Subject: Mobile picking robot

Hello,

We pick online orders inside other companies' shops, and build the equipment our crews take there. We now want a mobile picking robot: a self-driving platform with a robot arm, working among staff and shoppers. It finds a package on the shelf, takes it without disturbing its neighbours, and lays it in a carton that it carries (400 x 390 mm, 195 mm high). We need ten a year.

Packages are smooth card, up to 1 kg. It should reach them from 0.4 to 1.5 m above the floor, up to 400 mm beyond one of its long sides. Heavier tools will follow, so the arm must carry 10 kg at an ISO 9409-1-50-4-M6 flange. On other jobs the deck takes 250 kg of stock.

Aisles are 1.2 m wide, with tiled floors that aren't quite flat. The robot must draw up to a shelf and leave again without turning round. Trolleys pass it, so below 750 mm height it may be 700 mm wide at most. Set for driving, all of it must pass a 900 mm gap. For our vans, keep it under 1.25 m long and 220 kg.

It drives at 1 m/s and climbs 5 % ramps fully laden. On the level it must stop within 1.2 m when somebody steps in front of it.

We want three hours' work from a charge, and charging without anyone plugging in a cable. One technician repairs it in the shop: every joint drive of the arm must be replaceable there, nothing he lifts may exceed 20 kg, and no voltage may exceed 60 V DC. The shops are dry, with card dust.

We are a small metalworking shop. Ten a year won't pay for moulds or press tools, and two fitters build them all.

Regards

## Design

## A 1.2 m aisle and no room to turn

The aisle settles the drive. My platform is 610 x 1075 mm over its edge panels, so its diagonal is 1236 mm: it can't turn round in the aisle. Two driven wheels with castors would have to shuffle up to each shelf. Mecanum wheels move sideways, but they steer wrongly as soon as one wheel unloads, and these floors aren't flat. I take four steered and driven wheels. Each turns endlessly, so a slip ring feeds it.

I budget 165 kg for platform, arm, head and fittings. Ballast adds 18 kg, and my sum over the pieces comes to 187 kg, which I use from here on. With 250 kg on deck that is 437 kg, or 4290 N.

A 5 % ramp with 2 % rolling resistance asks 0.07 x 4290 = 300 N, which is 6.0 Nm at each 160 mm wheel. A 1.2 Nm frameless motor behind a 6:1 planetary hub gives 6 Nm continuously after losses, and 18 Nm at peak. At 720°/s the wheel runs at 1 m/s. For steering I take the tyre as dragged at its 15 mm offset: 1072 N x 0.7 x 0.015 m = 11 Nm. A 3.2 Nm gearmotor through 20 and 80 teeth gives 12 Nm, and its 24 Nm peak covers a wheel that carries more than its share.

Each wheel slides on two 12 mm rods with a 76 N/mm spring on each. The springs are fitted at 54 mm from 58 mm free, so they hold the wheel on its stop up to 608 N. The empty robot averages 459 N a wheel, so the deck leans only an estimated 0.1° as the arm reaches for a package. With 250 kg at the carton's place, a front wheel carries about 1370 N and moves 5 of its 9 mm. The price is a stiff empty robot: with even wheel loads, one wheel hangs at about 4 mm of floor twist.

The frame is a welded ladder of 30 x 60 x 5 mm steel tube. If one rail took the whole deck load in mid-span, with an M5 hole in both walls, it would see about 50 MPa. The 60 mm height also lets the 57 mm steering motors stand under the deck. An aluminium frame would be lighter, but weight so low down steadies the robot.

## An arm that can tip its own carriage

At 1.5 m, with the gripper pointing down, the arm reaches 744 mm from its base axis. From the deck's middle that is 439 mm past the side, with hardly any margin. I put the arm at the rear right, 120 mm from the edge, and get 624 mm. This also leaves the front of the deck free for the carton.

The corner costs balance. A steered drum sweeps 115 mm round its axis and has to stay under the deck, and the module's cover has to pass the scanners in the corners. That keeps the axes at 170 mm from the middle. With the wheels turned inward, half the track is only 155 mm. I put a 90 x 430 x 60 mm steel bar in the left of the frame. Even so, with 10 kg at full side reach I estimate that the platform restores just 1.06 times what overturns it, and enough ballast for a safe factor would break the 220 kg limit. So the arm controller has safe limits. Above 2 kg, tool and elbow stay within 700 mm of the deck's middle; over the ends balance sets no limit, but for the sake of the shoulder's clutch the tool stays within 0.9 m of the base axis. Momentum stays under 10 kg m/s, and the wheels get torque only while the arm is inside the deck's sides. I then estimate a factor of 1.8 on the level and 1.5 on a 6 % ramp, to be proved on the first robot.

## Joints our own technician can open

A complete bought arm would save most of this work, but wouldn't let him replace a drive in the shop. I build the arm from bought reducers and frameless motors.

With 10 kg at the flange, 1.33 m out, the shoulder holds 131 Nm. The whole 29 kg arm taken at half reach adds 190 Nm, so I need 321 Nm. A 4.8 Nm motor through 101:1 at 70 % efficiency gives 339 Nm; I rate it at 330 for short holds, since a size 32 reducer allows only about 280 Nm on average. The base uses the same joint. The elbow needs about 106 Nm and has 150. The wrists need under 30 Nm and have 56. Three joint sizes therefore cover six axes.

A spring pin locks each rotor when power fails. A rigid lock would put the energy of a stop into a 4 mm pin, so the pin catches a star wheel held in a friction clutch. The large clutch slips at 3.4 Nm, or 343 Nm at the joint. That just holds the 321 Nm. Yet at the tool of the stretched arm about 260 N, apart from the arm's weight, pushes a locked shoulder away from a trapped person.

The T-shaped housings are sand cast in A356, with barrel walls of 4 to 5.5 mm. Thirty small ones a year don't justify a die, and milling them from solid wastes most of the block. Their mouths, seats and screw holes are machined. The links are aluminium tubes of 108 x 3 and 85 x 2.5 mm, bonded to turned ends. A dowel at each end fixes the twist before the glue cures.

Power and bus leads run through the hollow joints. The wrist's bushes leave 9 mm, so the 12 mm vacuum hose has to go outside, clipped to the tubes. While it is fitted, the controller allows half a turn each way.

## Taking one box from a full shelf

Fingers need a gap beside the package; suction doesn't. Three 21 mm bellows cups seal on 19 mm, so at -0.6 bar they pull 51 N in theory. I count on 40 N, against 10 N for a 1 kg package. The pump sits on the deck and the valves on the forearm.

Cameras on the wrist would see only where the arm points. I put them on a pan-tilt head on a 40 mm mast, where they can search the shelf while the arm is busy. A sideways force of 10 N at its top bends the mast itself by 0.07 mm.

Two 270° safety scanners at opposite corners cover all sides. A trip asks the drives to slow down, and after 0.5 s two contactors open whatever the drives do. The four wheel brakes then hold 4 x 2 Nm x 6 / 0.08 m = 600 N. The laden robot travels 0.63 m until they bite and 0.37 m on them.

Two 48 V, 30 Ah packs hang low between the wheels. I estimate a draw of 650 W, of which the arm takes 350 W. Two brass tongues at the front meet the charger, and a relay with a blocking diode keeps them dead elsewhere.

## Building ten, then mending them

Plates, deck and hood are laser cut; the hood is folded from 2 mm sheet. Drums, caps and flanges are turned, yokes milled from blocks. Gears are hobbed from 42CrMo4 and their teeth hardened. Covers, lids, guards and the gripper body are laser-sintered PA12, which needs no mould.

The fitters weld and paint the frame, then bolt in the ballast and four finished wheel modules. Scanners, dock, deck, pump box, batteries, mast, pedestal and electrics follow. The arm goes on from its foot outward.

For service, a battery with its hanger slides out sideways once its plug and two screws are out. The hood lifts off without disturbing the arm. For a joint, the technician removes lid, board and output encoder ring, parts the links at their radial screws, takes off the output flange, undoes the drive's screws, and draws it out at the seam as one cartridge.

## Against the brief

Two changes asked for below, a closed hood and a counterweight or stronger pan-tilt unit for the camera head, are not yet in the model that follows; no robot may leave for a shop without them.

- Package of 1 kg: met by calculation; grip on real card to be tested, and whether the neighbours stay in place. From above, gripper and wrist need about 280 mm of free height over the package. Under a lower shelf the cups must take its front face, which is to be tested too.
- Shelf reach: met on the right, with 624 mm at 1.5 m and more lower down. On the left it is only 254 mm there, so for those shelves the robot enters the aisle the other way round.
- 10 kg on the ISO flange: met in joint torque with the load's centre at the flange, gripper included, up to 0.9 m from the base axis. At full stretch with the power off, the shoulder's clutch would have only 343 Nm against 321 Nm, too little to keep the arm from sinking onto someone. So above 2 kg the arm controller also holds the tool within 0.9 m of the base axis in every direction. The shoulder then carries about 321 x 0.9 / 1.33 = 217 Nm, and with 2 kg at full stretch 26 + 190 = 216 Nm. The clutch holds 1.6 times that; its slip torque is to be tested. To the side it reaches only 395 mm past the deck.
- Carton: met. 250 kg on deck: met with the load centred about where the carton stands.
- Drawing up and leaving without turning: met. Uneven tiles: open, and to be tested, because one wheel of the empty robot hangs at about 4 mm of twist. The shops' floors must be measured; if they twist more, the springs need less preload.
- Width below 750 mm: met, 635 mm over touch panel and screw heads. The 900 mm gap: met, about 740 mm over the camera leads.
- Length: met, about 1.11 m over the touch panel's cord. Mass: met at an estimated 187 kg.
- 1 m/s: met on the level and uphill; down ramps the robot keeps to 0.8 m/s. The 5 % ramp: met; it uses the motors' whole continuous rating of 6 Nm a wheel, but they give 7 Nm for the minute that a ramp lasts.
- Stopping: met, 1.0 m on the level. Down a 5 % ramp it would grow to about 1.2 m, the whole depth of the scanners' field. So down ramps, which its map marks, the computer drives at 0.8 m/s at most, and the robot stops in 0.8 x 0.63 + 0.36 = 0.87 m.
- Three hours: 3.5 h from 80 % of the charge, to be tested. Charging without a cable: met on the robot's side; the charger itself is still to be designed.
- Drive replacement in the shop: possible, to be tried. Lifting: met, 16 kg for a battery and 18 kg for the ballast bar; the arm comes off link by link.
- Under 60 V: met by the packs, since even 14 lithium-ion cells at 4.2 V make 58.8 V. Under braking it isn't shown: the chopper's threshold must be set between the full packs' voltage and 60 V, and its 300 W checked against the braking energy.
- Among staff and shoppers: not shown for the arm. The scanners watch one plane near the floor, and the momentum limit only prevents tipping. A risk assessment must set the arm's speed and contact force before release.
- Ten a year by two fitters: no dies or press tools are needed; the hours per robot are still to be worked out.
- Card dust: not met as drawn, and to be tested once the hood is closed. The joints are sealed, but the hood is open at both ends, and the units under it are only IP20. That keeps no dust out, and the chopper's resistor gets hot, so both ends must be closed with sheet and filter mats, and the deck's cable holes and the gaps round the column and under the hood's edges sealed; whether the units then stay cool enough has to be worked out.

Three weak spots remain. The camera head asks an estimated 1.87 Nm of a 2 Nm tilt axis, which is too close: it needs a counterweight or a stronger pan-tilt unit. The wheel modules pass the scanners with 6 mm to spare, from which I have yet to subtract the welded frame's tolerances. The drive boards' pin orders and land patterns must be checked against data sheets before I order them.

design.py (build123d, millimetres) builds the pieces and their assembly, and ends with product, the parts list, where each made piece names the folder of its shop programs. Part 1 of 6:

FILE: design.py
"""Mobile order-picking robot: an omnidirectional platform with a six-axis arm, a suction gripper and a camera head."""
import functools
import math
from collections import defaultdict
from contextlib import contextmanager

from build123d import *


# ---------------------------------------------------------------- fits and fasteners
PITCH = {2.5: 0.45, 3: 0.5, 4: 0.7, 5: 0.8, 6: 1, 8: 1.25, 12: 1, 16: 1, 22: 1, 25.4: 0.8}
CLEARANCE = {2.5: 2.9, 3: 3.4, 4: 4.5, 5: 5.5, 6: 6.6, 8: 9}
CAP_HEAD = {2.5: 4.5, 3: 5.5, 4: 7, 5: 8.5, 6: 10, 8: 13}
SUNK_HEAD = 2.24  # ISO 10642, times the thread
SLIP, SPIGOT_PLAY, BOND, BEARING_FIT = 0.04, 0.1, 0.08, 0.01  # on the diameter
PRESS, CLOSE_FIT, BUSH_PRESS, TUBE_PLAY = 0.02, 0.02, 0.04, 0.3  # on the diameter: a ground seat, the play of a pilot or a flat, a wrapped bush, a drawn tube
LEAD_IN, END_FLOAT, FRAME_HOLE = 0.5, 0.5, 6  # the last takes an M5 into the welded frame, under a washer
SHEET_EDGE, PLATE_EDGE = 0.3, 0.5  # how far cut edges that a hand meets are broken
DOWEL_FLOAT = 1  # each way along the slot of a dowel that only clocks a piece
WASHERS = {5: (5.3, 10, 1), 6: (6.4, 12, 1.6), 8: (8.4, 16, 1.6)}  # ISO 7089: bore, outside, thickness
CLINCH_NUTS = {4: (5.4, 7.9), 5: (6.4, 8.7)}  # shank, body
BEARINGS = {"6801": (12, 21, 5, 14.9), "6803": (17, 26, 5, 19.9), "6805": (25, 37, 7, 28.8)}  # sealed on both sides: bore, outside, width, inner ring
HOUSING_FITS = {"6801": 0.01, "6803": 0.01, "6805": 0.02}  # of the outer ring in aluminium: what its play allows
CIRCLIPS = {17: (1, 16.2, 1.1, 2.3), 25: (1.2, 23.9, 1.3, 3)}  # DIN 471: thickness, the groove's diameter and width, the ring's width
SHIMS, SHIM_T = {17: 24, 25: 35}, 0.5  # DIN 988: the outside for each bore, and the thickness that a stack at its nominal sizes takes
SPRING_CONE = 0.2  # what is left of a disc spring's cone when it is fitted

# ---------------------------------------------------------------- platform
WIDTH, LENGTH, DECK_TOP, BAND_HEIGHT = 610, 1075, 325, 100
PANEL_T, DECK_T, MAT_T = 4, 5, 1
DECK_Z = DECK_TOP - MAT_T  # the metal deck's top
DECK_W, DECK_L = WIDTH - 2 * PANEL_T, LENGTH - 2 * PANEL_T
SIDE_PANEL_L = 1047
RAIL_W, RAIL_H, RAIL_WALL, RAIL_R = 30, 60, 5, 5  # ladder frame of steel tube
FRAME_TOP = DECK_Z - DECK_T
FRAME_Z, FRAME_BOTTOM = FRAME_TOP - RAIL_H / 2, FRAME_TOP - RAIL_H
SIDE_RAIL_X, INNER_RAIL_X, END_RAIL_Y, TIE_Y = 255, 85, 490, 235
CABLE_LANE, CABLE_LANE_D = 42, 20  # holes in the ties, to each side of their middle
SIDE_RAIL_END, END_RAIL_END = 410, 175  # short of the scanners' corners
TIE_L = SIDE_RAIL_X - INNER_RAIL_X - RAIL_W
SIDE_DECK_SCREWS, INNER_DECK_SCREWS = (-450, -90, 190), (-455, 0, 455)
ANGLE, ANGLE_T = 20, 4  # aluminium angles behind the light panels
SIDE_ANGLE, END_ANGLE = (-500, 430, (-415, 5, 415), (-415, 415)), (-180, 270, (-135, 255), ())  # from, to, screws into the deck, screws through the panel
PANEL_SCREW_DOWN = 15
LED_Z = DECK_TOP - BAND_HEIGHT / 2
SCANNER_X, SCANNER_Y, SCANNER_BOTTOM, SCANNER_TOP, SCANNER_R = 254, 486, 152, 290, 44  # the modules steer past with 6 of room
SCANNER_BODY_H, SCANNER_NECK_H = 80, 90
SCANNER_SCREWS, SCANNER_EARS = ((-6, 36), (-6, -6), (36, -6)), ((66, -10), (-10, 61))  # from the scanner's axis
SCANNER_MOUNT_H, SCANNER_GRIP, EAR_GRIP = FRAME_TOP - RAIL_WALL - SCANNER_TOP, 14, 15.5
BATTERY, BATTERY_Y, BATTERY_TOP, BATTERY_SCREWS, BATTERY_PLINTH, BATTERY_SOCKET = (420, 238, 178), 131, 211, (300, 130), (340, 150, 6), (12, 30, 20)
BATTERY_RIMS = {"Rear battery": (1, 15), "Front battery": (-1, 68)}  # its end of the platform, and the rim's distance from the face toward the middle
# Each pack hangs on a plate that slides out sideways on two rails, under the light band; two screws lock it
HANGER_T, HANGER_W, HANGER_L, HANGER_Z, HANGER_SCREW_PITCH, HANGER_LOCK, SLIDE_T = 5, 180, 2 * SIDE_RAIL_X + RAIL_W, BATTERY_TOP + BATTERY_PLINTH[2], 208, (235, 83), 3
COUNTERWEIGHT, COUNTERWEIGHT_BOLTS, COUNTERWEIGHT_BOLT_Z = (90, 430, RAIL_H), (-150, 150), 8  # steel bar in the frame, opposite the arm
DOCK_X, DOCK_W, DOCK_BOTTOM, TONGUE_Z, TONGUE_PITCH, DOCK_SCREWS = 18, 150, 32, 105, 64, (-60, 20)
DOCK_CHEEK_Y, DOCK_CHEEK_COLUMNS, DOCK_CHEEK_ROWS, TONGUE, DOCK_LEAD = 4, (-5, 5), (25, 60, 95), (42, 30, 3), (4.5, 8)
DOCK_RIB, DOCK_RIB_X, DOCK_RIB_Z, DOCK_RIB_SCREW_PITCH, DOCK_RIB_SCREW_Z = (56, 4, 110), 29, 125, 42, 212

# ---------------------------------------------------------------- wheel modules
MODULE_X, MODULE_Y, WHEEL_OFFSET = 170, 368, 15
WHEEL_D, TYRE_W, RIM_D = 160, 30, 136
DRUM_D, DRUM_FLANGE_D, DRUM_FROM, DRUM_TO, DRUM_CAP_T, DRUM_CAP_PCD = 104, 124, 16, 83, 5, 94  # along the axle, from the tyre's middle
COLLAR_TO, BRAKE_CAP_D, BRAKE_CAP_TO, BRAKE_CAP_PCD = 43, 56, 85, 68
DRUM_CAP_RINGS, DRUM_FLOOR, HUB_SCREW_SEAT = ((32, 8, 3, 3), (64, 6, 2, 2.5)), 32, 7  # rings of screws: circle, count, height of their step, thread
HUB_D, HUB_HALF, RING_D, RING_PCD = 72, 18, 106, 114  # planetary hub reducer; the rim comes off it over the brake collar
SUN_D, PLANET_D, PLANET_PIN, PLANET_W = 15, 37.5, 10, 10  # pitch circles, 6:1
WHEEL_STATOR, WHEEL_ROTOR_D, WHEEL_MOTOR_Z = (70, 42, 36), 41, 36  # outside, bore, length
WHEEL_BEARING_Z, WHEEL_ROTOR_SEAT, SUN_SEAT, BRAKE_SEAT, BRAKE_PCD = (21, 77), 14, 11, 8, 40
SUN_FLAT, BRAKE_FLAT = 4.5, 3.5  # from the axis; they carry the motor's 3 Nm and the brake's 2 Nm, at 40 MPa
SUN_PRESS = 0.015  # centres the sun gear, and leaves 220 MPa in its wall
HUB_DOWEL, HUB_DOWEL_R, HUB_DOWEL_ANGLE = (5, 12), 30, 120  # one on each side of the carrier: they keep the two rod sockets in line within 0.1 degrees
ROD_X, ROD_D, ROD_PLAY, ROD_HEAD, SPRING_SEAT_R = (-16, 82), 12, 0.02, (17, 4), 50
SPRING_BOSS_R, SPRING_BOSS_W, SPRING_BOSS_FROM = 55, 28, 52  # on the drum, under the outer spring
ROD_SOCKET, ROD_GROOVE, ROD_LOCK_R = 15, (10, 5.2), 42  # the rods stand in reamed sockets, each locked by a set screw in its groove
# Two springs of 76 N/mm hold a wheel on its stop up to 600 N, more than the empty robot puts on it: the deck leans 0.1 degrees as the arm
# reaches for a package, 0.4 with 10 kg at full reach, and the rated deck load takes half the travel
SPRING_D, SPRING_WIRE, SPRING_COILS, SPRING_FREE = 21, 4, 7, 58  # wire, coils and free length
YOKE_Z, YOKE_H, YOKE_HUB_D, YOKE_W, YOKE_PCD, BUSH_BORE, BUSH_D, BUSH_L = 184, 38, 64, 24, 45, 12.06, 14, 25
BUSH_FLOAT = 0.3  # the bushes are bedded in epoxy, which cures with the rods in them and takes up the scatter of their spacing
SPRING_L = YOKE_Z - WHEEL_D / 2 - SPRING_SEAT_R
ROD_L = SPRING_L + BUSH_L  # from the spring's seat to the head, which stops the wheel from dropping
BUMP = YOKE_H - BUSH_L - ROD_HEAD[1]
GEAR_MODULE, GEAR_TEETH, PINION_TEETH, GEAR_FACE, GEAR_BACKLASH, GEAR_BORE = 1.5, 80, 20, 10, 0.1, 12
GEAR_Z, GEAR_STEP, PINION_Y = YOKE_Z + YOKE_H, 3.5, -GEAR_MODULE * (GEAR_TEETH + PINION_TEETH) / 2
GEAR_H = GEAR_STEP + GEAR_FACE
GUARD_R, GUARD_NOSE_R, GUARD_WALL, GUARD_FLOOR, GUARD_ANGLES = 66, 25, 2, 1.5, (30, 150, 220, 320)
# Crossed roller ring RU66: eight M4 threads in the inner ring, eight counterbored holes in the outer
SLEW_BORE, SLEW_D, SLEW_H, SLEW_INNER_PCD, SLEW_OUTER_PCD, SLEW_HOLES, SLEW_SEAT, SLEW_SHIM = 35, 95, 15, 45, 83, 8, 4.4, 0.5
PLATE_T, PLATE_BOLTS_Y, STEER_MOTOR_PCD, STEER_SHAFT, SLIP_RING_PCD, HOME_R = 8, (-90, 28), 35, 10, 35, 53
SLIP_RING_D, SLIP_ROTOR_D, DOG_PIN, DOG_R, DOG_ANGLE = 22, 12, (3, 10), 9, 90  # a pin in the steering gear turns the slip ring's rotor
PLATE_Z = FRAME_BOTTOM - PLATE_T
HOME_PITCH, HOME_GAP, HOME_L = 0.5, 0.6, 33  # inductive sensor M5 x 0.5, set to its gap and locked by a nut
SERVO, SERVO_PITCH, STEER_SERVO_AT, WHEEL_SERVO_AT = (46, 29, 14), 38, (47, -75), (33, 48)
COVER_BOTTOM, COVER_WALL, COVER_SCREWS_X = 140, 2.5, (30, 60)
COVER_CABLE_HOLES, MOTOR_LEADS, BRAKE_LEADS = ((70, 32), (2, 64)), (58, -35), (-28, -45)  # leads: along the axle, angle round it

# ---------------------------------------------------------------- on the deck
ARM_X, ARM_Y, ARM_Z = 185, 335, 591
COLUMN_D, COLUMN_WALL, PEDESTAL_PLATE_T, PEDESTAL_BOLT_Y = 115, 12, 12, 60
CAP_BOLTS, CAP_BOLT_SEAT = 12, 6.5  # M6 down into the column's faced end: at 8 kN each they hold 2400 Nm of tilt and 740 Nm of twist
FRAME_BOSS_D, FRAME_BOSS_L = 16, 20  # welded into the rails for the pedestal's bolts
PEDESTAL_CAP_D, PEDESTAL_CAP_T, PEDESTAL_COLLAR_D, PEDESTAL_CAP_H, COLUMN_CABLE_Z, COLUMN_CABLE_ANGLE, COLUMN_CABLE_HOLE = 194, 14, 144, 48, 520, -55, 16
COLUMN_L = ARM_Z - PEDESTAL_CAP_T - DECK_Z - PEDESTAL_PLATE_T
HOOD_T, HOOD_BEND_R, HOOD_TOP, HOOD_Y = 2, 3, 485, (220, 530)
HOOD_RIGHT, HOOD_LEFT = (108, 39), (-188, 55)  # x of the ridge, slope
HOOD_LAP, HOOD_LAP_Y = 24, (245, 505)  # the hood lifts off the slope that stays round the column
CORD_D, CORD_CLIPS, CORD_CLIP_T, CORD_CLIP_REACH = 7, ((-256, 505), (-234, 505), (-256, 425), (-234, 455)), 1.5, 10
WEDGE_Y, WEDGE_L, WEDGE_H, WEDGE_NOSE, WEDGE_SCREW_UP = (240, 455), 30, 25.5, 4, 12
BUTTON_Y, BUTTONS_DOWN, SLOPE_SCREWS_DOWN = 474, (42, 86, 130), 30
PENDANT, PENDANT_Y, PENDANT_DOWN, VESA = (290, 215, 52), 355, 64, 100
PUMP_BOX, PUMP_BOX_Y, PUMP_WALL, PUMP_BAR, TIE_BAR_D = (180, 100, 160), 156, 3, (38.6, 68.6), 16
PUMP_SCREWS_X, PUMP_PORT, PUMP_KNOB, PUMP_AT, PUMP_LEADS, PUMP_LEADS_HOLE = (-40, 40), (18, 38), (14, 52), (0, -25), (-34, -55), 12
PUMP_BRANCH = 30
VENT_ROWS, VENT_PITCH, VENT_TOP = (7, 5, 3), 10, -32
MAST_X, MAST_Y, MAST_D, MAST_WALL, MAST_TOP, MAST_CABLE_HOLES = -226, 178, 40, 4, 812, ((770, 255), (385, 70))  # holes: height, angle
MAST_FOOT, MAST_FOOT_T, MAST_FOOT_H, MAST_FOOT_SCREWS, MAST_TOP_D, MAST_TOP_T, PAN_PCD = 68, 7.5, 29, 54, 58, 8, 26
MAST_L = MAST_TOP - MAST_TOP_T - DECK_Z - MAST_FOOT_T
COMPUTER, COMPUTER_AT, CASE_FOOT_T = (120, 130, 60), (-142, 308), 1.5
CONTROLLER, CONTROLLER_AT = (120, 130, 110), (-8, 308)
DIN_Y, DIN_X, DIN_SCREWS_X = 468, (-214, 138), (-190, -50, 115)  # 35 mm rail to EN 60715
SWITCHGEAR = (("Isolator", 36, 72), ("Charge relay", 24, 72), ("Contactor", 36, 88), ("Contactor", 36, 88), ("Fuse block", 24, 72),
              ("Brake chopper", 35, 90), ("Converter 24 V", 40, 92), ("Converter 12 V", 32, 92), ("Safety controller", 45, 92), ("Branch breaker", 32, 72))  # width, height
CARTON, CARTON_AT, CARTON_T, FLAP_L, FLAP_ANGLES = (396, 388, 195), (-9, -214), 3, 200, (28, 18, 22, 17)
PACKAGE, PACKAGE_AT, PACKAGE_TURN = (205, 215, 48), (21, 6), 2

# ---------------------------------------------------------------- camera head
TILT_Z, PAN_ANGLE, TILT_ANGLE, TILT_SWING, PAN_BASE_H = 900, -26, 13, 90, 36
HEAD_Z, HEAD_PLATE_T, HEAD_SCREWS = 62, 8, (56, 56)
PAN_W, CHEEK_T, HUB_L = 80, 7.5, 15
STEREO, STEREO_X, MOUNT_H, POST_PITCH = (175, 52, 52), -10, 42, 40
CAMERA, CAMERA_PLATE_T, CAMERA_SCREWS_Y, C_MOUNT = (42, 46, 34), 6, (16, 40), 25.4
BRACKET_T, BRACKET_X, BRACKET_SLOPE, BRACKET_SCREWS = 3, -100, 28, ((-62, -16), (-62, 16))
SIDE_UNIT, SIDE_UNIT_DOWN, SIDE_UNIT_PITCH = (80, 90, 42), 52, (50, 30)

# ---------------------------------------------------------------- arm
POSE = (0, 26, 109, 128, -90, 0)
SHOULDER_H, UPPER_ARM, FOREARM, TOOL_REACH = 127.3, 612, 572.3, 92.2
ELBOW_OFFSET, ELBOW_SWING = 127.8, 168  # the joint itself turns 360 each way; beyond this swing the wrist meets the shoulder
LID_CUT, LID_LEAN, LID_WALL, LID_GRIP, GASKET_T, GASKET_GAP = 17, 8, 3, 5, 1, 0.85
STRETCH = 0.012  # of a rubber ring on its seat, as a share of its diameter
SEAM_GAP, SEAL_W, SEAL_FREE, SLIDE_RING_T, RING_T, BLEND, BOSS_D, BOSS_L = 1.2, 3.5, 3.8, 0.8, 2, 5, 8.4, 14
ARM_RATIO, JOINT_BOLTS, STANDOFF_L, CAP_RIM, ODD_SCREW = 101, 12, 18, 4, 6  # one screw of each mouth stands so many degrees off, so that it fits one way
COLLAR_GAP, COLLAR_T, LINING_T, STAR_T, ENCODER_Z, ENCODER_HUB, ENCODER_GAP = 0.6, 2, 1, 2.5, 9.2, 3, 2  # up the rotor shaft from the motor cap
CODE_GAP, CODE_TRACK = 3.4, 4.8  # the motor's code track: under the board, and out from the shaft
TUBE_BUSH_L, LIP_SEAL_W, TUBE_PIN, TUBE_PIN_Z, TUBE_PIN_ANGLE = 8, 3, (4, 6), 12, 180
TUBE_LEAD_IN, EDGE_BUSH_L, EDGE_BUSH_WALL, EDGE_BUSH_LIP = (0.35, 1), 5, 0.5, 0.8  # at both ends of a cable tube; the lead-in is 19 degrees
PILOT_L, PILOT_WALL = 3, 2.5  # the motor can's spigot in the reducer
MOTOR_PLUG_W, MOTOR_PLUG_H, MOTOR_PLUG_PEG, BUS_PITCH = 6, 9, 2, 12
BRAKE_ANGLE, LEADS_ANGLE, BRAKE_SCREW_PITCH, BRAKE_STROKE, BRAKE_PIN_D, LEADS_HOLE = 120, 270, 17, 3.5, 4, 6
BRAKE_PIN_Z = COLLAR_GAP + COLLAR_T + LINING_T + STAR_T / 2
ARM_AMPS = 40  # the most that the arm controller passes to all six joints
PAYLOAD, LIGHT_LOAD, SIDE_REACH, HEAVY_REACH, MOMENTUM = 10, 2, 700, 900, 10  # kg, kg, from the deck's middle, from the base axis, kg m/s: the arm controller's safe limits


class Size:
    """One size of arm joint. z runs from the seam into the housing, x along its branch."""

    def __init__(self, **sizes):
        vars(self).update(sizes)
        self.band_d = self.barrel - 2 * RING_T
        self.ring_bore = round(self.band_d * (1 - STRETCH), 1)
        self.spigot_l = self.band_w
        self.shaft_d, self.bearing_d, self.bearing_w, _ = BEARINGS[self.bearing]
        self.flange_z = self.disc + 1 + self.gear_l  # the motor can's flange
        self.web_z = self.flange_z + self.flange_t
        self.web_top = self.web_z + self.web_t
        self.floor_z = self.flange_z + self.bearing_w + 3
        self.stator_z = self.floor_z + 2
        self.cap_z = self.stator_z + self.stator_l + 2
        self.cap_top = self.cap_z + self.bearing_w + 2
        self.star_z = self.cap_top + COLLAR_GAP + COLLAR_T + LINING_T
        self.shim_z = self.star_z + STAR_T + self.clutch_spring[2] + SPRING_CONE
        self.clip_z = self.shim_z + SHIM_T
        self.shaft_top = self.cap_top + ENCODER_Z + ENCODER_HUB
        self.board_z = self.cap_top + STANDOFF_L
        self.tube_l = self.board_z - 1
        self.wave_z = self.flange_z - 1 - self.gear_l / 3
        self.hub_top = self.disc + self.gear_l / 2
        self.clutch_d = self.clutch_spring[0]
        self.star_r = max(self.clutch_d, SHIMS[self.shaft_d]) / 2 + 4
        self.wave_bore = self.shaft_d - 1
        self.pilot_d = self.hub_d + 6
        self.ram_d = self.shaft_d + 7  # the flexspline's bore lets a ram through to the wave generator's hub
        self.post_r = (self.can_d + self.stator_d) / 4


# disc springs: outside, bore, thickness, squeeze; amps: the motor's peak; wave_flat: from the axis; everything from gear_d on, except tube and cone, lies inside the housing
SMALL = Size(name="Small", barrel=90, centre=58, branch=57.7, cut=33, face=48, lid_r=38.5, lid_angles=(60, 180, 300), edge=6, band_w=10.5,
             gear_d=82, gear_l=22, disc=5, flange_t=5, web_t=10, bolt=3, bolt_l=30, bolt_pcd=74, out_bolt=4, out_l=12, out_pcd=40, hub_d=58,
             spigot_d=76, spigot_t=7, radial=4, radial_l=12, radials=6, can_d=65, stator_d=52, rotor_d=31, stator_l=20,
             bearing="6803", leads=4, tube_d=12, board_d=67, board_t=1.6, tube=(85, 2.5), cone=2, rated=56, peak=100, speed=180,
             clutch_spring=(25, 17.2, 0.35, 0.5), bearing_spring=(25.8, 21.6, 0.4, 0.2), wave_flat=7.5, wave_press=0.03, amps=10, phase_pitch=5, phase_hole=1.3, wire=3.4)
MEDIUM = Size(name="Medium", barrel=116, centre=63, branch=72, cut=42, face=59, lid_r=50.5, lid_angles=(45, 135, 225, 315), edge=8, band_w=12,
              gear_d=107, gear_l=29, disc=6, flange_t=6, web_t=12, bolt=4, bolt_l=40, bolt_pcd=96, out_bolt=5, out_l=16, out_pcd=56, hub_d=76,
              spigot_d=102, spigot_t=7, radial=4, radial_l=12, radials=8, can_d=85, stator_d=70, rotor_d=43, stator_l=26,
              bearing="6805", leads=6, tube_d=16, board_d=88, board_t=2.4, tube=(108, 3), cone=3, rated=150, peak=200, speed=180,
              clutch_spring=(33, 25.2, 0.5, 0.6), bearing_spring=(36.8, 31, 0.6, 0.4), wave_flat=11, wave_press=0.035, amps=20, phase_pitch=7.5, phase_hole=1.85, wire=4.2)
LARGE = Size(name="Large", barrel=149, centre=87, branch=89, cut=53.5, face=73, lid_r=66.5, lid_angles=(36, 108, 180, 252, 324), edge=10, band_w=12.5,
             gear_d=138, gear_l=41, disc=8, flange_t=7, web_t=14, bolt=5, bolt_l=50, bolt_pcd=125, out_bolt=8, out_l=20, out_pcd=76, hub_d=102,
             spigot_d=134, spigot_t=10, radial=4, radial_l=16, radials=12, can_d=111, stator_d=92, rotor_d=57, stator_l=40,
             bearing="6805", leads=7, tube_d=16, board_d=112, board_t=2.4, tube=(108, 3), cone=10, rated=330, peak=430, speed=120,
             clutch_spring=(33, 25.2, 0.6, 0.8), bearing_spring=(36.8, 31, 0.6, 0.4), wave_flat=11, wave_press=0.035, amps=29, phase_pitch=7.5, phase_hole=1.85, wire=4.2)
ELBOW_CENTRE, ELBOW_BRANCH, SLEEVE_L = ELBOW_OFFSET - MEDIUM.centre, 71, 25
UPPER_TUBE_L = UPPER_ARM - LARGE.branch - LARGE.cone - MEDIUM.branch - MEDIUM.cone
FOREARM_TUBE_L = FOREARM - ELBOW_BRANCH - SMALL.branch - 2 * SMALL.cone
FOOT_H, FOOT_D, FOOT_T, FOOT_PCD, GLAND_ANGLE, GLAND_Z = SHOULDER_H - LARGE.centre, 190, 15, 170, 235, 15.5
FOOT_FLOOR, FOOT_DOWEL, FOOT_DOWEL_PCD, FOOT_DOWEL_ANGLE = 6, (8, 16), 120, 30
GLAND_THREAD, GLAND_SEAT_D, GLAND_SEAT_DEPTH, ARM_CABLE_D, WRAP_T = 16, 22, 1, 10, 1
TOOL_L, TOOL_D, TOOL_PCD, TOOL_RECESS, TOOL_NOSE = TOOL_REACH - SMALL.centre, 63, 50, 31.5, 6.5  # ISO 9409-1-50-4-M6

# ---------------------------------------------------------------- gripper and hoses
GRIPPER_D, GRIPPER_DISC, GRIPPER_SEAT, STEM_D, BAR, BAR_Z, CUPS_Y = 80, 10, 6.5, 28, (32, 122, 30), 94, (28, 53, 78)
BAR_HEEL, BAR_NOSE_R, BAR_SEAM, BAR_HOLES = 26, 11, 22, ((8, 5), (41, 5), (74, 5), (48, 27))  # holes in its sides: along the bar, from its back
STEM_WAIST_Z, STEM_FLARE = 56, ((76, -2, 14.3, 16), (97, -5, 14.8, 19))  # sections up to the bar: z, y of the middle, half axes
CUP_D, CUP_H, CUP_STEM_D, CUP_FLOOR, GRIPPER_TURN = 21, 20, 8, 16, 0
CUP_NECK, NIPPLE_D, BARB_D, BARB_L = 7.5, 6.2, 7.6, 2.5
HOSE_D, AIR_TUBE_D, TIE_W, TIE_T, CLIP_RISE = 12, 6, 5, 1.2, 13
UPPER_CLIPS, FOREARM_CLIPS = ((165, 45), (465, 100)), ((122, 90), (258, 90), (495, 120))  # along the link, angle round it
VALVE_Z, VALVE_ANGLE, VALVE_TIES, VALVE_SCREWS, VALVE_PLATE_T, MAST_CLIP, WRIST_CLIP = 368, 72, 58, 30, 3.5, (572, -20), (-8.5, -30)


# ================================================================ features
LOW, HIGH = (Align.CENTER, Align.CENTER, Align.MIN), (Align.CENTER, Align.CENTER, Align.MAX)
FLIP = Rot(180, 0, 0)
_holes = []


def piece(function):
    """Builds a piece once, and keeps the list of its holes and threads with it."""
    @functools.cache
    @functools.wraps(function)
    def build(*args):
        start = len(_holes)
        part = function(*args)
        part.holes = _holes[start:]
        del _holes[start:]
        return part
    return build


def frame(origin, x, z):
    return Plane(origin=origin, x_dir=x, z_dir=z).location


def point(at, x=0, y=0, z=0):
    return (at * Pos(x, y, z)).position


def heading(at, x=0, y=0, z=1):
    return point(at, x, y, z) - at.position


def polar(r, angle):
    return r * math.cos(math.radians(angle)), r * math.sin(math.radians(angle))


def spots(points, z, below=False):
    """Places on a level face; z of each points out of the face."""
    return [Pos(x, y, z) * (FLIP if below else Location()) for x, y in points]


def circle_of(pcd, count, z, start=0, below=False):
    return spots([polar(pcd / 2, start + k * 360 / count) for k in range(count)], z, below)


def grid(dx, dy, x=0, y=0):
    return [(x + i * dx / 2, y + j * dy / 2) for i in (-1, 1) for j in (-1, 1)]


def around(d, count, z, start=0):
    """Places on a cylinder; z of each points away from its axis."""
    return [Rot(0, 0, start + k * 360 / count) * Pos(d / 2, 0, z) * Rot(0, 90, 0) for k in range(count)]


def broken(points):
    """A polygon's corners; a third number chamfers that corner."""
    corners = []
    for k, p in enumerate(points):
        if len(p) == 2:
            corners.append(p)
            continue
        for q in (points[k - 1], points[(k + 1) % len(points)]):
            share = p[2] / math.dist(p[:2], q[:2])
            corners.append((p[0] + (q[0] - p[0]) * share, p[1] + (q[1] - p[1]) * share))
    return corners


def half_section(*points):
    """The sketch of a turned shape: (diameter, z) or (diameter, z, chamfer) round its wall."""
    return Face(Wire.make_polygon([(r, 0, z) for r, z in broken([(p[0] / 2, *p[1:]) for p in points])]))


def sleeve(bore, d, z0, z1, edge=0.0):
    """The sketch of a plain ring."""
    e = (edge,) if edge else ()
    return half_section((bore, z0, *(e if bore else ())), (d, z0, *e), (d, z1, *e), (bore, z1, *(e if bore else ())))


def cut_holes(places, outline, above=0.3, **hole):
    """outline: (diameter, z) down the hole's wall."""
    tool = Solid.revolve(half_section((0, above), (outline[0][0], above), *outline), 360, Axis.Z).clean()
    add([tool.moved(at) for at in places], mode=Mode.SUBTRACT)
    _holes.extend({"at": tuple(at.position), "along": tuple(-heading(at)), **hole} for at in places)


def drilled(places, d, depth, blind=False, ream=False):
    tip = depth + 0.3 * d * blind
    cut_holes(places, [(d, -depth), (0, -tip)], d=d, depth=depth, blind=blind, ream=ream)


def tapped(places, d, depth, blind=False, above=0.3, pitch=None):
    pitch = pitch or PITCH[d]
    core, run = d - pitch, depth + 3 * pitch
    end = [(core, -depth), (core, -run), (0, -run - 0.3 * core)] if blind else [(0, -depth)]
    cut_holes(places, [(d, -depth), *end], above, d=round(core, 2), depth=run if blind else depth, blind=blind, tap=d, pitch=pitch, tap_depth=depth)


def countersunk(places, screw, depth, sunk=0.0):
    d, top = CLEARANCE[screw], SUNK_HEAD * screw + 2 * sunk
    cut_holes(places, [(top + 0.4, 0.2), (d, (d - top) / 2), (d, -depth), (0, -depth)], d=d, depth=depth, blind=False, sink=round(top, 2))


def counterbored(places, screw, depth, seat):
    d, top = CLEARANCE[screw], math.ceil(CAP_HEAD[screw] + 0.5)
    cut_holes(places, [(top, -seat), (d, -seat), (d, -depth), (0, -depth)], d=d, depth=depth, blind=False, seat=(top, seat))


def dowel_slot(at, d, depth, blind=False):
    """As wide as its dowel, and longer toward the piece's axis, so that the dowel's distance from it may stray."""
    outward = Vector(at.position.X, at.position.Y).normalized()
    with BuildSketch(frame(at.position, outward, heading(at))) as slot:
        SlotCenterToCenter(2 * DOWEL_FLOAT, d)
    extrude(slot.sketch, amount=-depth, mode=Mode.SUBTRACT)
    _holes.append({"at": tuple(at.position), "along": tuple(-heading(at)), "d": d, "depth": depth, "blind": blind, "slot": tuple(outward * DOWEL_FLOAT)})


def male_thread(at, d, length, pitch=None):
    """A shank that runs from a place along its -z."""
    with Locations(at):
        Cylinder(d / 2, length, align=HIGH)
    _holes.append({"at": tuple(at.position), "along": tuple(-heading(at)), "tap": d, "pitch": pitch or PITCH[d], "tap_depth": length, "male": True})


def block(size, at=(0, 0, 0), edge=0.0, mode=Mode.ADD):
    """A box that stands on a point, with rounded edges."""
    box = Solid.make_box(*size, Plane((at[0] - size[0] / 2, at[1] - size[1] / 2, at[2])))
    add(box.fillet(edge, box.edges()) if edge else box, mode=mode)


def rod(d, start, way, length, mode=Mode.ADD):
    add(Solid.make_cylinder(d / 2, length, Plane(origin=start, z_dir=way)), mode=mode)


def shaft_flats(flat, z0, z1, count=1):
    """Flats on a shaft, for a bore that has them so far from its axis."""
    with BuildSketch(Plane.XY.offset(z0)) as cut:
        with PolarLocations(flat - CLOSE_FIT / 2, count):
            Rectangle(flat, 2 * flat, align=(Align.MIN, Align.CENTER))
    extrude(cut.sketch, amount=z1 - z0, mode=Mode.SUBTRACT)


def flatted_bore(d, flat, z0, z1, count=1):
    with BuildSketch(Plane.XY.offset(z0)) as bore:
        Circle(d / 2)
        with PolarLocations(flat, count):
            Rectangle(d, d, align=(Align.MIN, Align.CENTER), mode=Mode.SUBTRACT)
    extrude(bore.sketch, amount=z1 - z0, mode=Mode.SUBTRACT)


def seam(at, w, h, r):
    """The fine groove round a case where two of its shells meet."""
    with BuildSketch(at) as ring:
        Rectangle(w + 2, h + 2)
        RectangleRounded(w - 0.8, h - 0.8, r, mode=Mode.SUBTRACT)
    extrude(ring.sketch, amount=0.4, both=True, mode=Mode.SUBTRACT)


def screw_heads(places, d, sunk=0.2):
    """A bought unit's own screws, each down in its counterbore."""
    well = half_section((0, 1), (d + 0.8, 1), (d + 0.8, -sunk - 1), (d, -sunk - 1), (d, -sunk), (0.45 * d, -sunk), (0.45 * d, -sunk - 1), (0, -sunk - 1))
    add([Solid.revolve(well, 360, Axis.Z).moved(at) for at in places], mode=Mode.SUBTRACT)


def gear_outline(teeth):
    """Involute teeth of 20 degrees, the first on +x."""
    pitch_r = GEAR_MODULE * teeth / 2
    base_r, tip_r, root_r = pitch_r * math.cos(math.radians(20)), pitch_r + GEAR_MODULE, pitch_r - 1.25 * GEAR_MODULE
    involute = lambda r: math.degrees(math.tan(a := math.acos(min(base_r / r, 1))) - a)
    half = lambda r: 90 / teeth - math.degrees(GEAR_BACKLASH / 2 / pitch_r) + involute(pitch_r) - involute(r)
    low = max(base_r, root_r)
    edges = []
    for k in range(teeth):
        on = lambda r, side, turn=k: Vector(*polar(r, turn * 360 / teeth + side * half(r)))
        edges += [Edge.make_three_point_arc(on(low, side), on(pitch_r, side), on(tip_r, side)) for side in (-1, 1)]
        edges += [Edge.make_line(on(root_r, side), on(low, side)) for side in (-1, 1) if low > root_r]
        edges += [Edge.make_line(on(tip_r, -1), on(tip_r, 1)), Edge.make_line(on(root_r, 1), on(root_r, -1, k + 1))]
    return Face(Wire(edges))


def folded_section(points, t, r):
    """The sketch on XZ of a sheet whose top face runs through (x, z) from left to right, with bends of inside radius r."""
    ways = [(Vector(b[0], 0, b[1]) - Vector(a[0], 0, a[1])).normalized() for a, b in zip(points, points[1:])]
    downs = [Vector(w.Z, 0, -w.X) for w in ways]
    top = [Vector(x, 0, z) for x, z in points]
    under = [p + (a + b) * (t / (1 + a.dot(b))) for p, a, b in zip(top, downs[:1] + downs, downs + downs[-1:])]
    face = Face(Wire.make_polygon(top + under[::-1]))
    for corners, radius in ((top[1:-1], r + t), (under[1:-1], r)):
        face = face.fillet_2d(radius, [v for v in face.vertices() if any((Vector(v) - c).length < 1e-6 for c in corners)])
    return face


# ================================================================ standard parts
def hex_socket(d, top, depth):
    with BuildSketch(Plane.XY.offset(top)) as key:
        RegularPolygon(d / 2, 6, major_radius=False)
    extrude(key.sketch, amount=-depth, mode=Mode.SUBTRACT)


@piece
def make_cap_screw(d, length):
    with BuildPart() as screw:
        revolve(half_section((0, -length), (d, -length, 0.1 * d), (d, 0), (CAP_HEAD[d], 0), (CAP_HEAD[d], d, 0.1 * d), (0, d)), Axis.Z)
        hex_socket(0.8 * d, d, 0.55 * d)
    return screw.part


@piece
def make_sunk_screw(d, length):
    with BuildPart() as screw:
        revolve(half_section((0, -length), (d, -length, 0.1 * d), (d, (1 - SUNK_HEAD) * d / 2), (SUNK_HEAD * d, 0), (0, 0)), Axis.Z)
        hex_socket(0.62 * d, 0, 0.44 * d)
    return screw.part


@piece
def make_button_screw(d, length):
    with BuildPart() as screw:
        revolve(half_section((0, -length), (d, -length, 0.1 * d), (d, 0), (1.9 * d, 0), (1.9 * d, 0.08 * d), (1.6 * d, 0.33 * d), (0.8 * d, 0.55 * d), (0, 0.55 * d)), Axis.Z)
        hex_socket(0.62 * d, 0.55 * d, 0.33 * d)
    return screw.part


@piece
def make_tapping_screw(length):
    with BuildPart() as screw:
        revolve(half_section((0, -length), (0.6, -length), (2.9, 2.3 - length), (2.9, 0), (5.5, 0), (5.5, 1.4), (3.6, 2.4), (0, 2.4)), Axis.Z)
        for size in ((3, 0.7, 2), (0.7, 3, 2)):
            block(size, (0, 0, 1.1), mode=Mode.SUBTRACT)
    return screw.part


@piece
def make_set_screw(d, length):
    with BuildPart() as screw:
        revolve(half_section((0, -length), (d, -length, 0.12 * d), (d, 0), (0, 0)), Axis.Z)
        hex_socket(d / 2, 0, d / 2)
    return screw.part


@piece
def make_washer(d):
    bore, outside, t = WASHERS[d]
    with BuildPart() as washer:
        revolve(sleeve(bore, outside, 0, t), Axis.Z)
    return washer.part


@piece
def make_clinch_nut(d):
    shank, body = CLINCH_NUTS[d]
    with BuildPart() as nut:
        revolve(half_section((d, -0.9), (shank, -0.9), (shank, 0), (body, 0), (body, 2), (d, 2)), Axis.Z)
    return nut.part


@piece
def make_cord_clip():
    loop = (CORD_CLIP_REACH, -5, CORD_D / 2 + CORD_CLIP_T)
    with BuildPart() as clip:
        block((CORD_CLIP_REACH + 5, 10, CORD_CLIP_T), ((CORD_CLIP_REACH - 5) / 2, 0, 0))
        rod(CORD_D + 2 * CORD_CLIP_T - 0.1, loop, (0, 1, 0), 10)
        rod(CORD_D, loop, (0, 1, 0), 10, Mode.SUBTRACT)
        drilled([Pos(0, 0, CORD_CLIP_T)], CLEARANCE[4], CORD_CLIP_T)
    return clip.part


@piece
def make_cable_bush(hole, length):
    with BuildPart() as bush:
        revolve(sleeve(hole - 1.6, hole - BOND, -length, 0, 0.2), Axis.Z)
    return bush.part


@piece
def make_dowel(d, length):
    with BuildPart() as dowel:
        revolve(sleeve(0, d, 0, length, 0.1 * d), Axis.Z)
    return dowel.part


@piece
def make_standoff(d, length, stud):
    with BuildPart() as standoff:
        with BuildSketch():
            RegularPolygon(d / 2 + 1, 6, major_radius=False)
        extrude(amount=length)
        male_thread(Location(), d, stud)
        tapped([Pos(0, 0, length)], d, 2.5 * d)
    return standoff.part


@piece
def make_bearing_ring(name, inner):
    bore, d, w, split = BEARINGS[name]
    with BuildPart() as ring:
        track = [(split + gap, z) for gap, z in ((0, 0), (0, w / 2 - 1), (2, w / 2), (0, w / 2 + 1), (0, w))]
        revolve(half_section((bore, 0), *track, (bore, w)) if inner else half_section((d, w, 0.3), (d, 0, 0.3), *[(x + 0.2, z) for x, z in track]), Axis.Z)
    return ring.part


@piece
def make_ring_nut(d):
    with BuildPart() as nut:
        with BuildSketch():
            RegularPolygon(d / 2 + 3, 6, major_radius=False)
        extrude(amount=4)
        tapped([Pos(0, 0, 4)], d, 4)
    return nut.part


@piece
def make_thin_nut(d, across, h):
    with BuildPart() as nut:
        with BuildSketch():
            RegularPolygon(across / 2, 6, major_radius=False)
            Circle(d / 2, mode=Mode.SUBTRACT)
        extrude(amount=h)
    return nut.part


@piece
def make_disc_spring(d, bore, t, squeeze):
    """Its free cone is SPRING_CONE + squeeze. It is drawn with its rim a few tenths into the face at z = 0, on which it presses."""
    bite = min(squeeze, 2 * t / 3)
    with BuildPart() as spring:
        revolve(half_section((bore, SPRING_CONE), (d, -bite), (d, t - bite), (bore, SPRING_CONE + t)), Axis.Z)
    return spring.part


@piece
def make_shim(d):
    with BuildPart() as shim:
        revolve(sleeve(d + 0.1, SHIMS[d], 0, SHIM_T), Axis.Z)
    return shim.part


@piece
def make_circlip(d):
    t, groove, _, width = CIRCLIPS[d]
    with BuildPart() as clip:
        with BuildSketch():
            Circle(groove / 2 + width)
            Circle(groove / 2, mode=Mode.SUBTRACT)
            Rectangle(d, 2, align=(Align.MIN, Align.CENTER), mode=Mode.SUBTRACT)
        extrude(amount=t)
    return clip.part


@piece
def make_plain_bush(bore, d, length):
    with BuildPart() as bush:
        revolve(sleeve(bore, d, 0, length, 0.3), Axis.Z)
    return bush.part


# ================================================================ arm: housings and lids
def cut_plane(s, centre, lift=0.0):
    """The slanted plane in which housing and lid meet."""
    return (Plane.XY.offset(centre + s.cut).rotated((0, -LID_CUT, 0))).offset(lift)


def lid_spots(s, centre, lift=0.0):
    return [Pos(x, y, centre + s.cut + x * math.tan(math.radians(LID_CUT)) + lift) for x, y in (polar(s.lid_r, a) for a in s.lid_angles)]


def branch_socket(length, centre):
    """The mouth of a branch; z points out of it."""
    return frame((length, 0, centre), (0, 0, 1), (1, 0, 0))


def socket_screws(s, d):
    odd, *even = around(d, s.radials, -s.band_w / 2, 180 / s.radials)
    return [Rot(0, 0, ODD_SCREW) * odd, *even]


def socket(s, at):
    """Turns a mouth that takes a spigot: the seat of the flat ring, the bore, and the ring of countersunk holes."""
    seat = sleeve(s.band_d, s.barrel + 2 * BLEND + 4, -s.band_w, 1)
    bore = half_section((0, 1), (s.spigot_d + 2 * LEAD_IN, 1), (s.spigot_d + 2 * LEAD_IN, 0), (s.spigot_d, -LEAD_IN), (s.spigot_d, -s.spigot_l - 1), (0, -s.spigot_l - 1))
    add([Solid.revolve(section, 360, Axis.Z).moved(at) for section in (seat, bore)], mode=Mode.SUBTRACT)
    countersunk([at * p for p in socket_screws(s, s.band_d)], s.radial, (s.band_d - s.spigot_d) / 2 + 0.5, 0.3)


def tee(s, centre, branch_d, z0, length):
    """The outside of a housing: a barrel, and a branch that blends into it."""
    with BuildPart() as body:
        with Locations((0, 0, z0 - 20)):
            Cylinder(s.barrel / 2, centre + s.barrel + 20, rotation=(0, 0, 180), align=LOW)
        with BuildSketch(Plane.YZ):
            with Locations((0, centre)):
                Circle(branch_d / 2)
        extrude(amount=length)
        fillet([e for e in body.edges() if e.geom_type not in (GeomType.LINE, GeomType.CIRCLE)], BLEND)
        split(bisect_by=Plane.XY.offset(z0), keep=Keep.TOP)
    return body.part


def room(s, centre, mouth, z0, length, web, stock=0.0):
    """The hollow of a housing as its core leaves it, with stock in the seats. mouth: the size of joint that its branch takes."""
    top, seat = centre + s.barrel, s.gear_d - 2 * stock
    lower = [(seat, z0), (seat, s.web_z - stock, stock) if stock else (seat, s.web_z), (s.can_d + 1 - 2 * stock, s.web_z - stock), (s.can_d + 1 - 2 * stock, s.web_top), (s.gear_d, s.web_top, 1.5)]
    plain = [(s.spigot_d - 5, z0), (s.spigot_d - 5, s.spigot_l + 2), (s.gear_d, s.spigot_l + 10)]
    with BuildPart() as hollow:
        rod(mouth.spigot_d - 5, (0, 0, centre), (1, 0, 0), length)
        if web:
            Cylinder(s.barrel / 2, top, rotation=(0, 0, 180), align=LOW, mode=Mode.SUBTRACT)
            fillet([e for e in hollow.edges() if e.geom_type == GeomType.BSPLINE], 2.5)
            add(Solid.make_cylinder(mouth.spigot_d / 2 - 2.5, length, Plane.YZ.shift_origin((0, 0, centre))).split(Plane.XY.offset(s.web_top + 1)))
        revolve(half_section((0, z0), *(lower if web else plain), (s.gear_d, top), (0, top)), Axis.Z)
        for at in lid_spots(s, centre, -BOSS_L):
            rod(BOSS_D, at.position, (0, 0, 1), s.barrel, Mode.SUBTRACT)
    return hollow.part


@piece
def make_housing(s):
    outside, hollow = tee(s, s.centre, s.barrel - 2, SEAM_GAP, s.branch), room(s, s.centre, s, -1, s.branch + 1, True)
    with BuildPart() as housing:
        add(outside)
        add(hollow, mode=Mode.SUBTRACT)
        split(bisect_by=cut_plane(s, s.centre), keep=Keep.BOTTOM)
        revolve(sleeve(s.barrel - 2 * RING_T, s.barrel + 2 * BLEND + 2, 0, SEAL_W), Axis.Z, mode=Mode.SUBTRACT)
        revolve(half_section((0, 0), (s.gear_d + 2 * (0.3 + SEAM_GAP), 0), (s.gear_d - 2, SEAM_GAP + 1.3), (0, SEAM_GAP + 1.3)), Axis.Z, mode=Mode.SUBTRACT)
        socket(s, branch_socket(s.branch, s.centre))
        tapped(gear_bolts(s, s.web_z), s.bolt, s.web_t)
        tapped(lid_spots(s, s.centre), 3, 8, blind=True, above=1)
    return housing.part


@piece
def make_elbow_housing():
    s = MEDIUM
    outside, hollow = tee(s, ELBOW_CENTRE, SMALL.barrel - 2, 0, ELBOW_BRANCH), room(s, ELBOW_CENTRE, SMALL, -1, ELBOW_BRANCH + 1, False)
    with BuildPart() as housing:
        add(outside)
        add(hollow, mode=Mode.SUBTRACT)
        split(bisect_by=cut_plane(s, ELBOW_CENTRE), keep=Keep.BOTTOM)
        socket(s, FLIP)
        socket(SMALL, branch_socket(ELBOW_BRANCH, ELBOW_CENTRE))
        tapped(lid_spots(s, ELBOW_CENTRE), 3, 8, blind=True, above=1)
    return housing.part


def lid_body(s, wall):
    """A barrel that ends in a leaning, slightly crowned face."""
    crown = 8 * s.barrel
    with BuildPart() as body:
        with Locations((0, 0, -10)):
            Cylinder(s.barrel / 2 - wall, s.barrel + 20, align=LOW)
        with Locations(Pos(0, 0, s.face) * Rot(0, -LID_LEAN, 0) * Pos(0, 0, -crown)):
            Sphere(crown - wall, rotation=(90, 0, 0), mode=Mode.INTERSECT)
        fillet([e for e in body.edges() if e.geom_type != GeomType.LINE and e.center().Z > 0], s.edge - wall)
    return body.part


@piece
def make_lid(s):
    outside, inside = lid_body(s, 0), lid_body(s, LID_WALL)
    with BuildPart() as hollow:
        add(inside)
        for at in lid_spots(s, 0, -10):
            rod(BOSS_D + 0.6, at.position, (0, 0, 1), s.barrel, Mode.SUBTRACT)
    with BuildPart() as lid:
        add(outside)
        add(hollow.part, mode=Mode.SUBTRACT)
        split(bisect_by=cut_plane(s, 0, GASKET_GAP), keep=Keep.TOP)
        counterbored(lid_spots(s, 0, LID_GRIP + 40), 3, LID_GRIP + 42, 40)
    return lid.part


@piece
def make_lid_gasket(s):
    stretch = 1 / math.cos(math.radians(LID_CUT))
    ears = [(x * stretch, y) for x, y in (polar(s.lid_r, a) for a in s.lid_angles)]
    with BuildPart() as gasket:
        with BuildSketch():
            Ellipse((s.barrel / 2 - 0.2) * stretch, s.barrel / 2 - 0.2)
            Ellipse(s.gear_d / 2 * stretch, s.gear_d / 2, mode=Mode.SUBTRACT)
            with Locations(ears):
                Circle(BOSS_D / 2)
                Circle(2.1, mode=Mode.SUBTRACT)
        extrude(amount=GASKET_T)
    return gasket.part


@piece
def make_seam_seal(s):
    """Drawn at its free length. Squeezed by 29 %, it presses the slide ring onto the next link's turned face, and doesn't rub itself."""
    middle = (SLIDE_RING_T + SEAL_W) / 2
    with BuildPart() as seal:
        revolve(sleeve(s.ring_bore, s.barrel - 0.2, middle - SEAL_FREE / 2, middle + SEAL_FREE / 2), Axis.Z)
    return seal.part


@piece
def make_slide_ring(s):
    with BuildPart() as ring:
        revolve(sleeve(s.gear_d - 0.4, s.barrel - 0.2, 0, SLIDE_RING_T), Axis.Z)
    return ring.part


@piece
def make_flat_ring(s):
    with BuildPart() as ring:
        revolve(sleeve(s.ring_bore, s.barrel, -s.band_w, -0.3), Axis.Z)
    return ring.part


# ================================================================ arm: inside a joint
def gear_bolts(s, z):
    return circle_of(s.bolt_pcd, JOINT_BOLTS, z, 0, True)


def output_bolts(s, z):
    return circle_of(s.out_pcd, JOINT_BOLTS, z, 0, True)


def posts(s, z):
    return circle_of(2 * s.post_r, 3, z, 60)


def brake_place(s):
    return Rot(0, 0, BRAKE_ANGLE) * Pos(s.star_r + 9, 0, s.cap_top)


def spigot_profile(s):
    return [(s.spigot_d - 2 * s.spigot_t, -s.spigot_l, LEAD_IN), (s.spigot_d - SPIGOT_PLAY, -s.spigot_l, LEAD_IN), (s.spigot_d - SPIGOT_PLAY, 0)]


@piece
def make_output_flange(s):
    pilot = s.ram_d - SLIP
    with BuildPart() as flange:
        revolve(half_section(*spigot_profile(s), (s.gear_d - 1, 0), (s.gear_d - 1, s.disc, LEAD_IN), (pilot, s.disc), (pilot, s.disc + 4, LEAD_IN),
                             (s.tube_d, s.disc + 4, LEAD_IN), (s.tube_d, 0), (s.spigot_d - 2 * s.spigot_t, 0)), Axis.Z)
        drilled(output_bolts(s, 0), CLEARANCE[s.out_bolt], s.disc)
        tapped(socket_screws(s, s.spigot_d), s.radial, s.spigot_t + 0.5)
    return flange.part

@piece
def make_circular_spline(s):  # with the next two, one bought reducer; its teeth, rollers and oval are left out
    race, spline, recess = s.disc + 1 + s.gear_l / 4, s.hub_d - 4, s.flange_z - PILOT_L - END_FLOAT
    with BuildPart() as ring:
        revolve(half_section((s.hub_d + 0.4, s.disc + 1), (s.gear_d - SPIGOT_PLAY, s.disc + 1, LEAD_IN), (s.gear_d - SPIGOT_PLAY, s.flange_z, LEAD_IN),
                             (s.pilot_d, s.flange_z, 0.3), (s.pilot_d, recess), (spline + 0.4, recess),
                             (spline + 0.4, s.hub_top + 1), (s.hub_d + 0.4, s.hub_top + 1), (s.hub_d + 0.4, race + 3.2), (s.hub_d + 6.4, race), (s.hub_d + 0.4, race - 3.2)), Axis.Z)
        counterbored(gear_bolts(s, s.disc + 1), s.bolt, s.gear_l, gear_bolt_z(s) - s.disc - 1)
    return ring.part


def gear_bolt_z(s):
    return s.web_top - 1 - s.bolt_l


@piece
def make_flexspline(s):
    race, spline = s.disc + 1 + s.gear_l / 4, s.hub_d - 4
    with BuildPart() as cup:
        revolve(half_section((s.ram_d, s.disc), (s.hub_d, s.disc), (s.hub_d, race - 3), (s.hub_d + 6, race), (s.hub_d, race + 3), (s.hub_d, s.hub_top),
                             (spline, s.hub_top), (spline, s.flange_z - 1), (spline - 1.6, s.flange_z - 1), (spline - 1.6, s.hub_top), (s.ram_d, s.hub_top)), Axis.Z)
        tapped(output_bolts(s, s.disc), s.out_bolt, s.hub_top - s.disc)
    return cup.part


@piece
def make_wave_generator(s):
    d, hub, nose, top = s.hub_d - 5.8, s.shaft_d + 6, s.wave_z - LIP_SEAL_W, s.flange_z - 1
    with BuildPart() as plug:
        revolve(half_section((0, s.wave_z), (s.wave_bore, s.wave_z), (s.wave_bore, nose), (hub, nose), (hub, s.wave_z), (d, s.wave_z), (d, top),
                             (d - 12, top), (d - 12, top - 3), (hub, top - 3), (hub, top), (0, top)), Axis.Z)
        flatted_bore(s.wave_bore, s.wave_flat, s.wave_z, top, 2)
    return plug.part


@piece
def make_lip_seal(s):
    """Keeps the reducer's grease out of the hollow shaft; the lower bearing's own seals keep it from the motor."""
    d, lip = s.wave_bore + 0.1, s.tube_d - 0.4
    with BuildPart() as seal:
        revolve(half_section((d, 0, 0.3), (d, LIP_SEAL_W), (lip + 1.4, LIP_SEAL_W), (lip, 0.8), (lip, 0.4), (lip + 1.2, 0.4), (lip + 2.4, 2), (d - 1.6, 2), (d - 1.6, 0)), Axis.Z)
    return seal.part


@piece
def make_motor_can(s):
    """The spigot holds the wave generator within 0.02 of the reducer's axis; it is turned in one chucking with the bearing's seat."""
    top, seat, seat_z = s.cap_top - CAP_RIM, s.bearing_d - HOUSING_FITS[s.bearing], s.floor_z - 1 - s.bearing_w
    spigot, hollow, nose = s.pilot_d - CLOSE_FIT, s.pilot_d - 2 * PILOT_WALL, s.flange_z - PILOT_L
    with BuildPart() as can:
        revolve(half_section((s.bearing_d - 4, s.flange_z), (hollow, s.flange_z), (hollow, nose), (spigot, nose, LEAD_IN), (spigot, s.flange_z),
                             (s.gear_d - SPIGOT_PLAY, s.flange_z, LEAD_IN), (s.gear_d - SPIGOT_PLAY, s.web_z, LEAD_IN), (s.can_d, s.web_z), (s.can_d, top, LEAD_IN),
                             (s.stator_d, top, LEAD_IN), (s.stator_d, s.stator_z), (s.stator_d - 4, s.stator_z), (s.stator_d - 4, s.floor_z),
                             (seat, s.floor_z, LEAD_IN), (seat, seat_z), (s.bearing_d - 4, seat_z)), Axis.Z)
        drilled(gear_bolts(s, s.flange_z), CLEARANCE[s.bolt], s.flange_t)
        tapped(posts(s, top), 3, 8, blind=True)
    return can.part


@piece
def make_motor_cap(s):
    _, spring_bore, spring_t, _ = s.bearing_spring
    rim, seat_z, hole = s.cap_top - CAP_RIM, s.cap_z + s.bearing_w + spring_t + SPRING_CONE, spring_bore - 0.6
    with BuildPart() as cap:
        revolve(half_section((s.bearing_d, s.cap_z, LEAD_IN), (s.stator_d - SLIP, s.cap_z, LEAD_IN), (s.stator_d - SLIP, rim), (s.can_d, rim), (s.can_d, s.cap_top, LEAD_IN),
                             (hole, s.cap_top), (hole, seat_z), (s.bearing_d, seat_z)), Axis.Z)
        drilled(posts(s, s.cap_top), CLEARANCE[3], s.cap_top - s.cap_z)
        drilled([motor_plug_place(s)], s.leads + 2, s.cap_top - s.cap_z)
        drilled([motor_plug_place(s) * Pos(s.phase_pitch + 1, 0)], MOTOR_PLUG_PEG, 4, blind=True)
        tapped([brake_place(s) * at for at in brake_screws(0)], 2.5, s.cap_top - s.cap_z)
    return cap.part


def leads_r(s):
    return (s.stator_d + s.rotor_d) / 4 + 0.5


def motor_plug_place(s):
    return Pos(*polar(leads_r(s), LEADS_ANGLE), s.cap_top)


def plug_blade(s, play):
    """The sketch of the plug's nose; one cut corner keys it."""
    x, y = 1.5 * s.phase_pitch - 1 + play, MOTOR_PLUG_W / 2 - 1 + play
    return Face(Wire.make_polygon([(px, py, MOTOR_PLUG_H) for px, py in broken([(-x, -y), (x, -y), (x, y, 1.5), (-x, y)])]))


@piece
def make_motor_plug(s):
    """The stator's three leads end in it; the board's socket slides onto it as the board goes down on its standoffs."""
    with BuildPart() as plug:
        block((3 * s.phase_pitch, MOTOR_PLUG_W, MOTOR_PLUG_H))
        extrude(plug_blade(s, 0), amount=6, dir=(0, 0, 1))
        chamfer(plug.edges().group_by(Axis.Z)[-1], LEAD_IN)
        revolve(sleeve(s.leads + 0.4, s.leads + 2 - BOND, -6, 0), Axis.Z)
        rod(MOTOR_PLUG_PEG - BOND, (s.phase_pitch + 1, 0, 0), (0, 0, -1), 3)
    return plug.part


@piece
def make_motor_socket(s):
    with BuildPart() as shell:
        block((3 * s.phase_pitch, MOTOR_PLUG_W, STANDOFF_L - MOTOR_PLUG_H - 0.5), (0, 0, MOTOR_PLUG_H + 0.5))
        extrude(plug_blade(s, 0.2), amount=7, dir=(0, 0, 1), mode=Mode.SUBTRACT)
    return shell.part


def bus_terminals(s):
    """x of the terminals on a drive board that serve the cable tube and the branch."""
    return -s.board_d / 4, s.board_d / 2 - 9


def brake_plug(s):
    """It stands on top of the board, where a hand reaches it."""
    return polar(s.board_d / 2 - 6.5, BRAKE_ANGLE - 10)


def brake_screws(z):
    return spots([(-4, -BRAKE_SCREW_PITCH / 2), (-4, BRAKE_SCREW_PITCH / 2)], z)


@piece
def make_stator(s):
    top = s.stator_z + s.stator_l
    with BuildPart() as stator:
        revolve(half_section((s.rotor_d + 1, s.stator_z), (s.stator_d - BOND, s.stator_z), (s.stator_d - BOND, top - 4), (s.stator_d - 3, top - 4),
                             (s.stator_d - 3, top, 1.5), (s.rotor_d + 3, top, 1.5), (s.rotor_d + 3, top - 4), (s.rotor_d + 1, top - 4)), Axis.Z)
    return stator.part


@piece
def make_rotor(s):
    with BuildPart() as rotor:
        revolve(sleeve(s.shaft_d + 2.5 + BOND, s.rotor_d, s.stator_z, s.stator_z + s.stator_l - 4), Axis.Z)
    return rotor.part


def rotor_shaft_seats(s):
    """(diameter, from, to) of the ground seats: the wave generator's, the bearings', the clutch's."""
    seat, tail_z = s.shaft_d + BEARING_FIT, s.cap_z + s.bearing_w
    return [(s.wave_bore + s.wave_press, s.wave_z, s.flange_z - 1), (seat, s.flange_z - 1, s.floor_z - 1), (seat, s.cap_z, tail_z), (s.shaft_d - SLIP, tail_z, s.shaft_top)]


def circlip_groove(s):
    """(diameter, from, to); the ring bears on the upper flank."""
    t, d, width, _ = CIRCLIPS[s.shaft_d]
    return d, s.clip_z + t - width, s.clip_z + t


def rotor_shaft_blank(s):
    (end, *_), (seat, *_), _, (_, _, top) = rotor_shaft_seats(s)
    middle, bore = s.shaft_d + 2.5, s.tube_d + 1
    return half_section((bore, s.wave_z), (end, s.wave_z, 0.3), (end, s.flange_z - 1), (seat, s.flange_z - 1, 0.2), (seat, s.floor_z - 1), (middle, s.floor_z - 1, 0.3),
                        (middle, s.cap_z, 0.3), (seat, s.cap_z), (seat, top, 0.3), (bore + 1, top, 0.3), (bore + 1, top - TUBE_BUSH_L), (bore, top - TUBE_BUSH_L))


@piece
def make_rotor_shaft(s):
    """Two flats drive the wave generator; the press, 0.005 or more in any H7 bore, centres it and holds its thrust."""
    with BuildPart() as shaft:
        revolve(rotor_shaft_blank(s), Axis.Z)
        shaft_flats(s.wave_flat, s.wave_z, s.flange_z - 1, 2)
        for d, low, high in (rotor_shaft_seats(s)[-1], circlip_groove(s)):
            revolve(sleeve(d, s.shaft_d + 1, low, high), Axis.Z, mode=Mode.SUBTRACT)
    return shaft.part


# The brake is a slip clutch: the star turns freely on the shaft, and a disc spring under a circlip presses it onto a lining on the collar.
# With friction of 0.35 at the lining and 0.15 at the spring, 480, 220 and 110 N let it slip at 3.4, 1.55 and 0.56 Nm: 340, 155 and 56 Nm at the joint.
# So the lining takes the energy of a stop, the pin sees 180 N at most (130 MPa), and 260 N at the tool force the shoulder back.
# Each stack is measured, and takes the shim of 0.2 to 1.0, in steps of 0.1, that leaves the spring its fitted cone within 0.05. The springs are squeezed
# to the level top of their curves: after 0.2 of wear they still give 484, 206 and 105 N, and a thicker shim then takes the wear up.
@piece
def make_clutch_collar(s):
    """z = 0 is the motor cap's top; the neck stands on the bearing's inner ring."""
    neck, foot, top = BEARINGS[s.bearing][3] - 0.1, s.cap_z + s.bearing_w - s.cap_top, COLLAR_GAP + COLLAR_T
    with BuildPart() as collar:
        revolve(half_section((s.shaft_d, foot, 0.3), (neck, foot), (neck, COLLAR_GAP), (s.clutch_d, COLLAR_GAP), (s.clutch_d, top), (s.shaft_d, top)), Axis.Z)
    return collar.part


@piece
def make_clutch_lining(s):
    with BuildPart() as lining:
        revolve(sleeve(s.shaft_d + 0.2, s.clutch_d, 0, LINING_T), Axis.Z)
    return lining.part
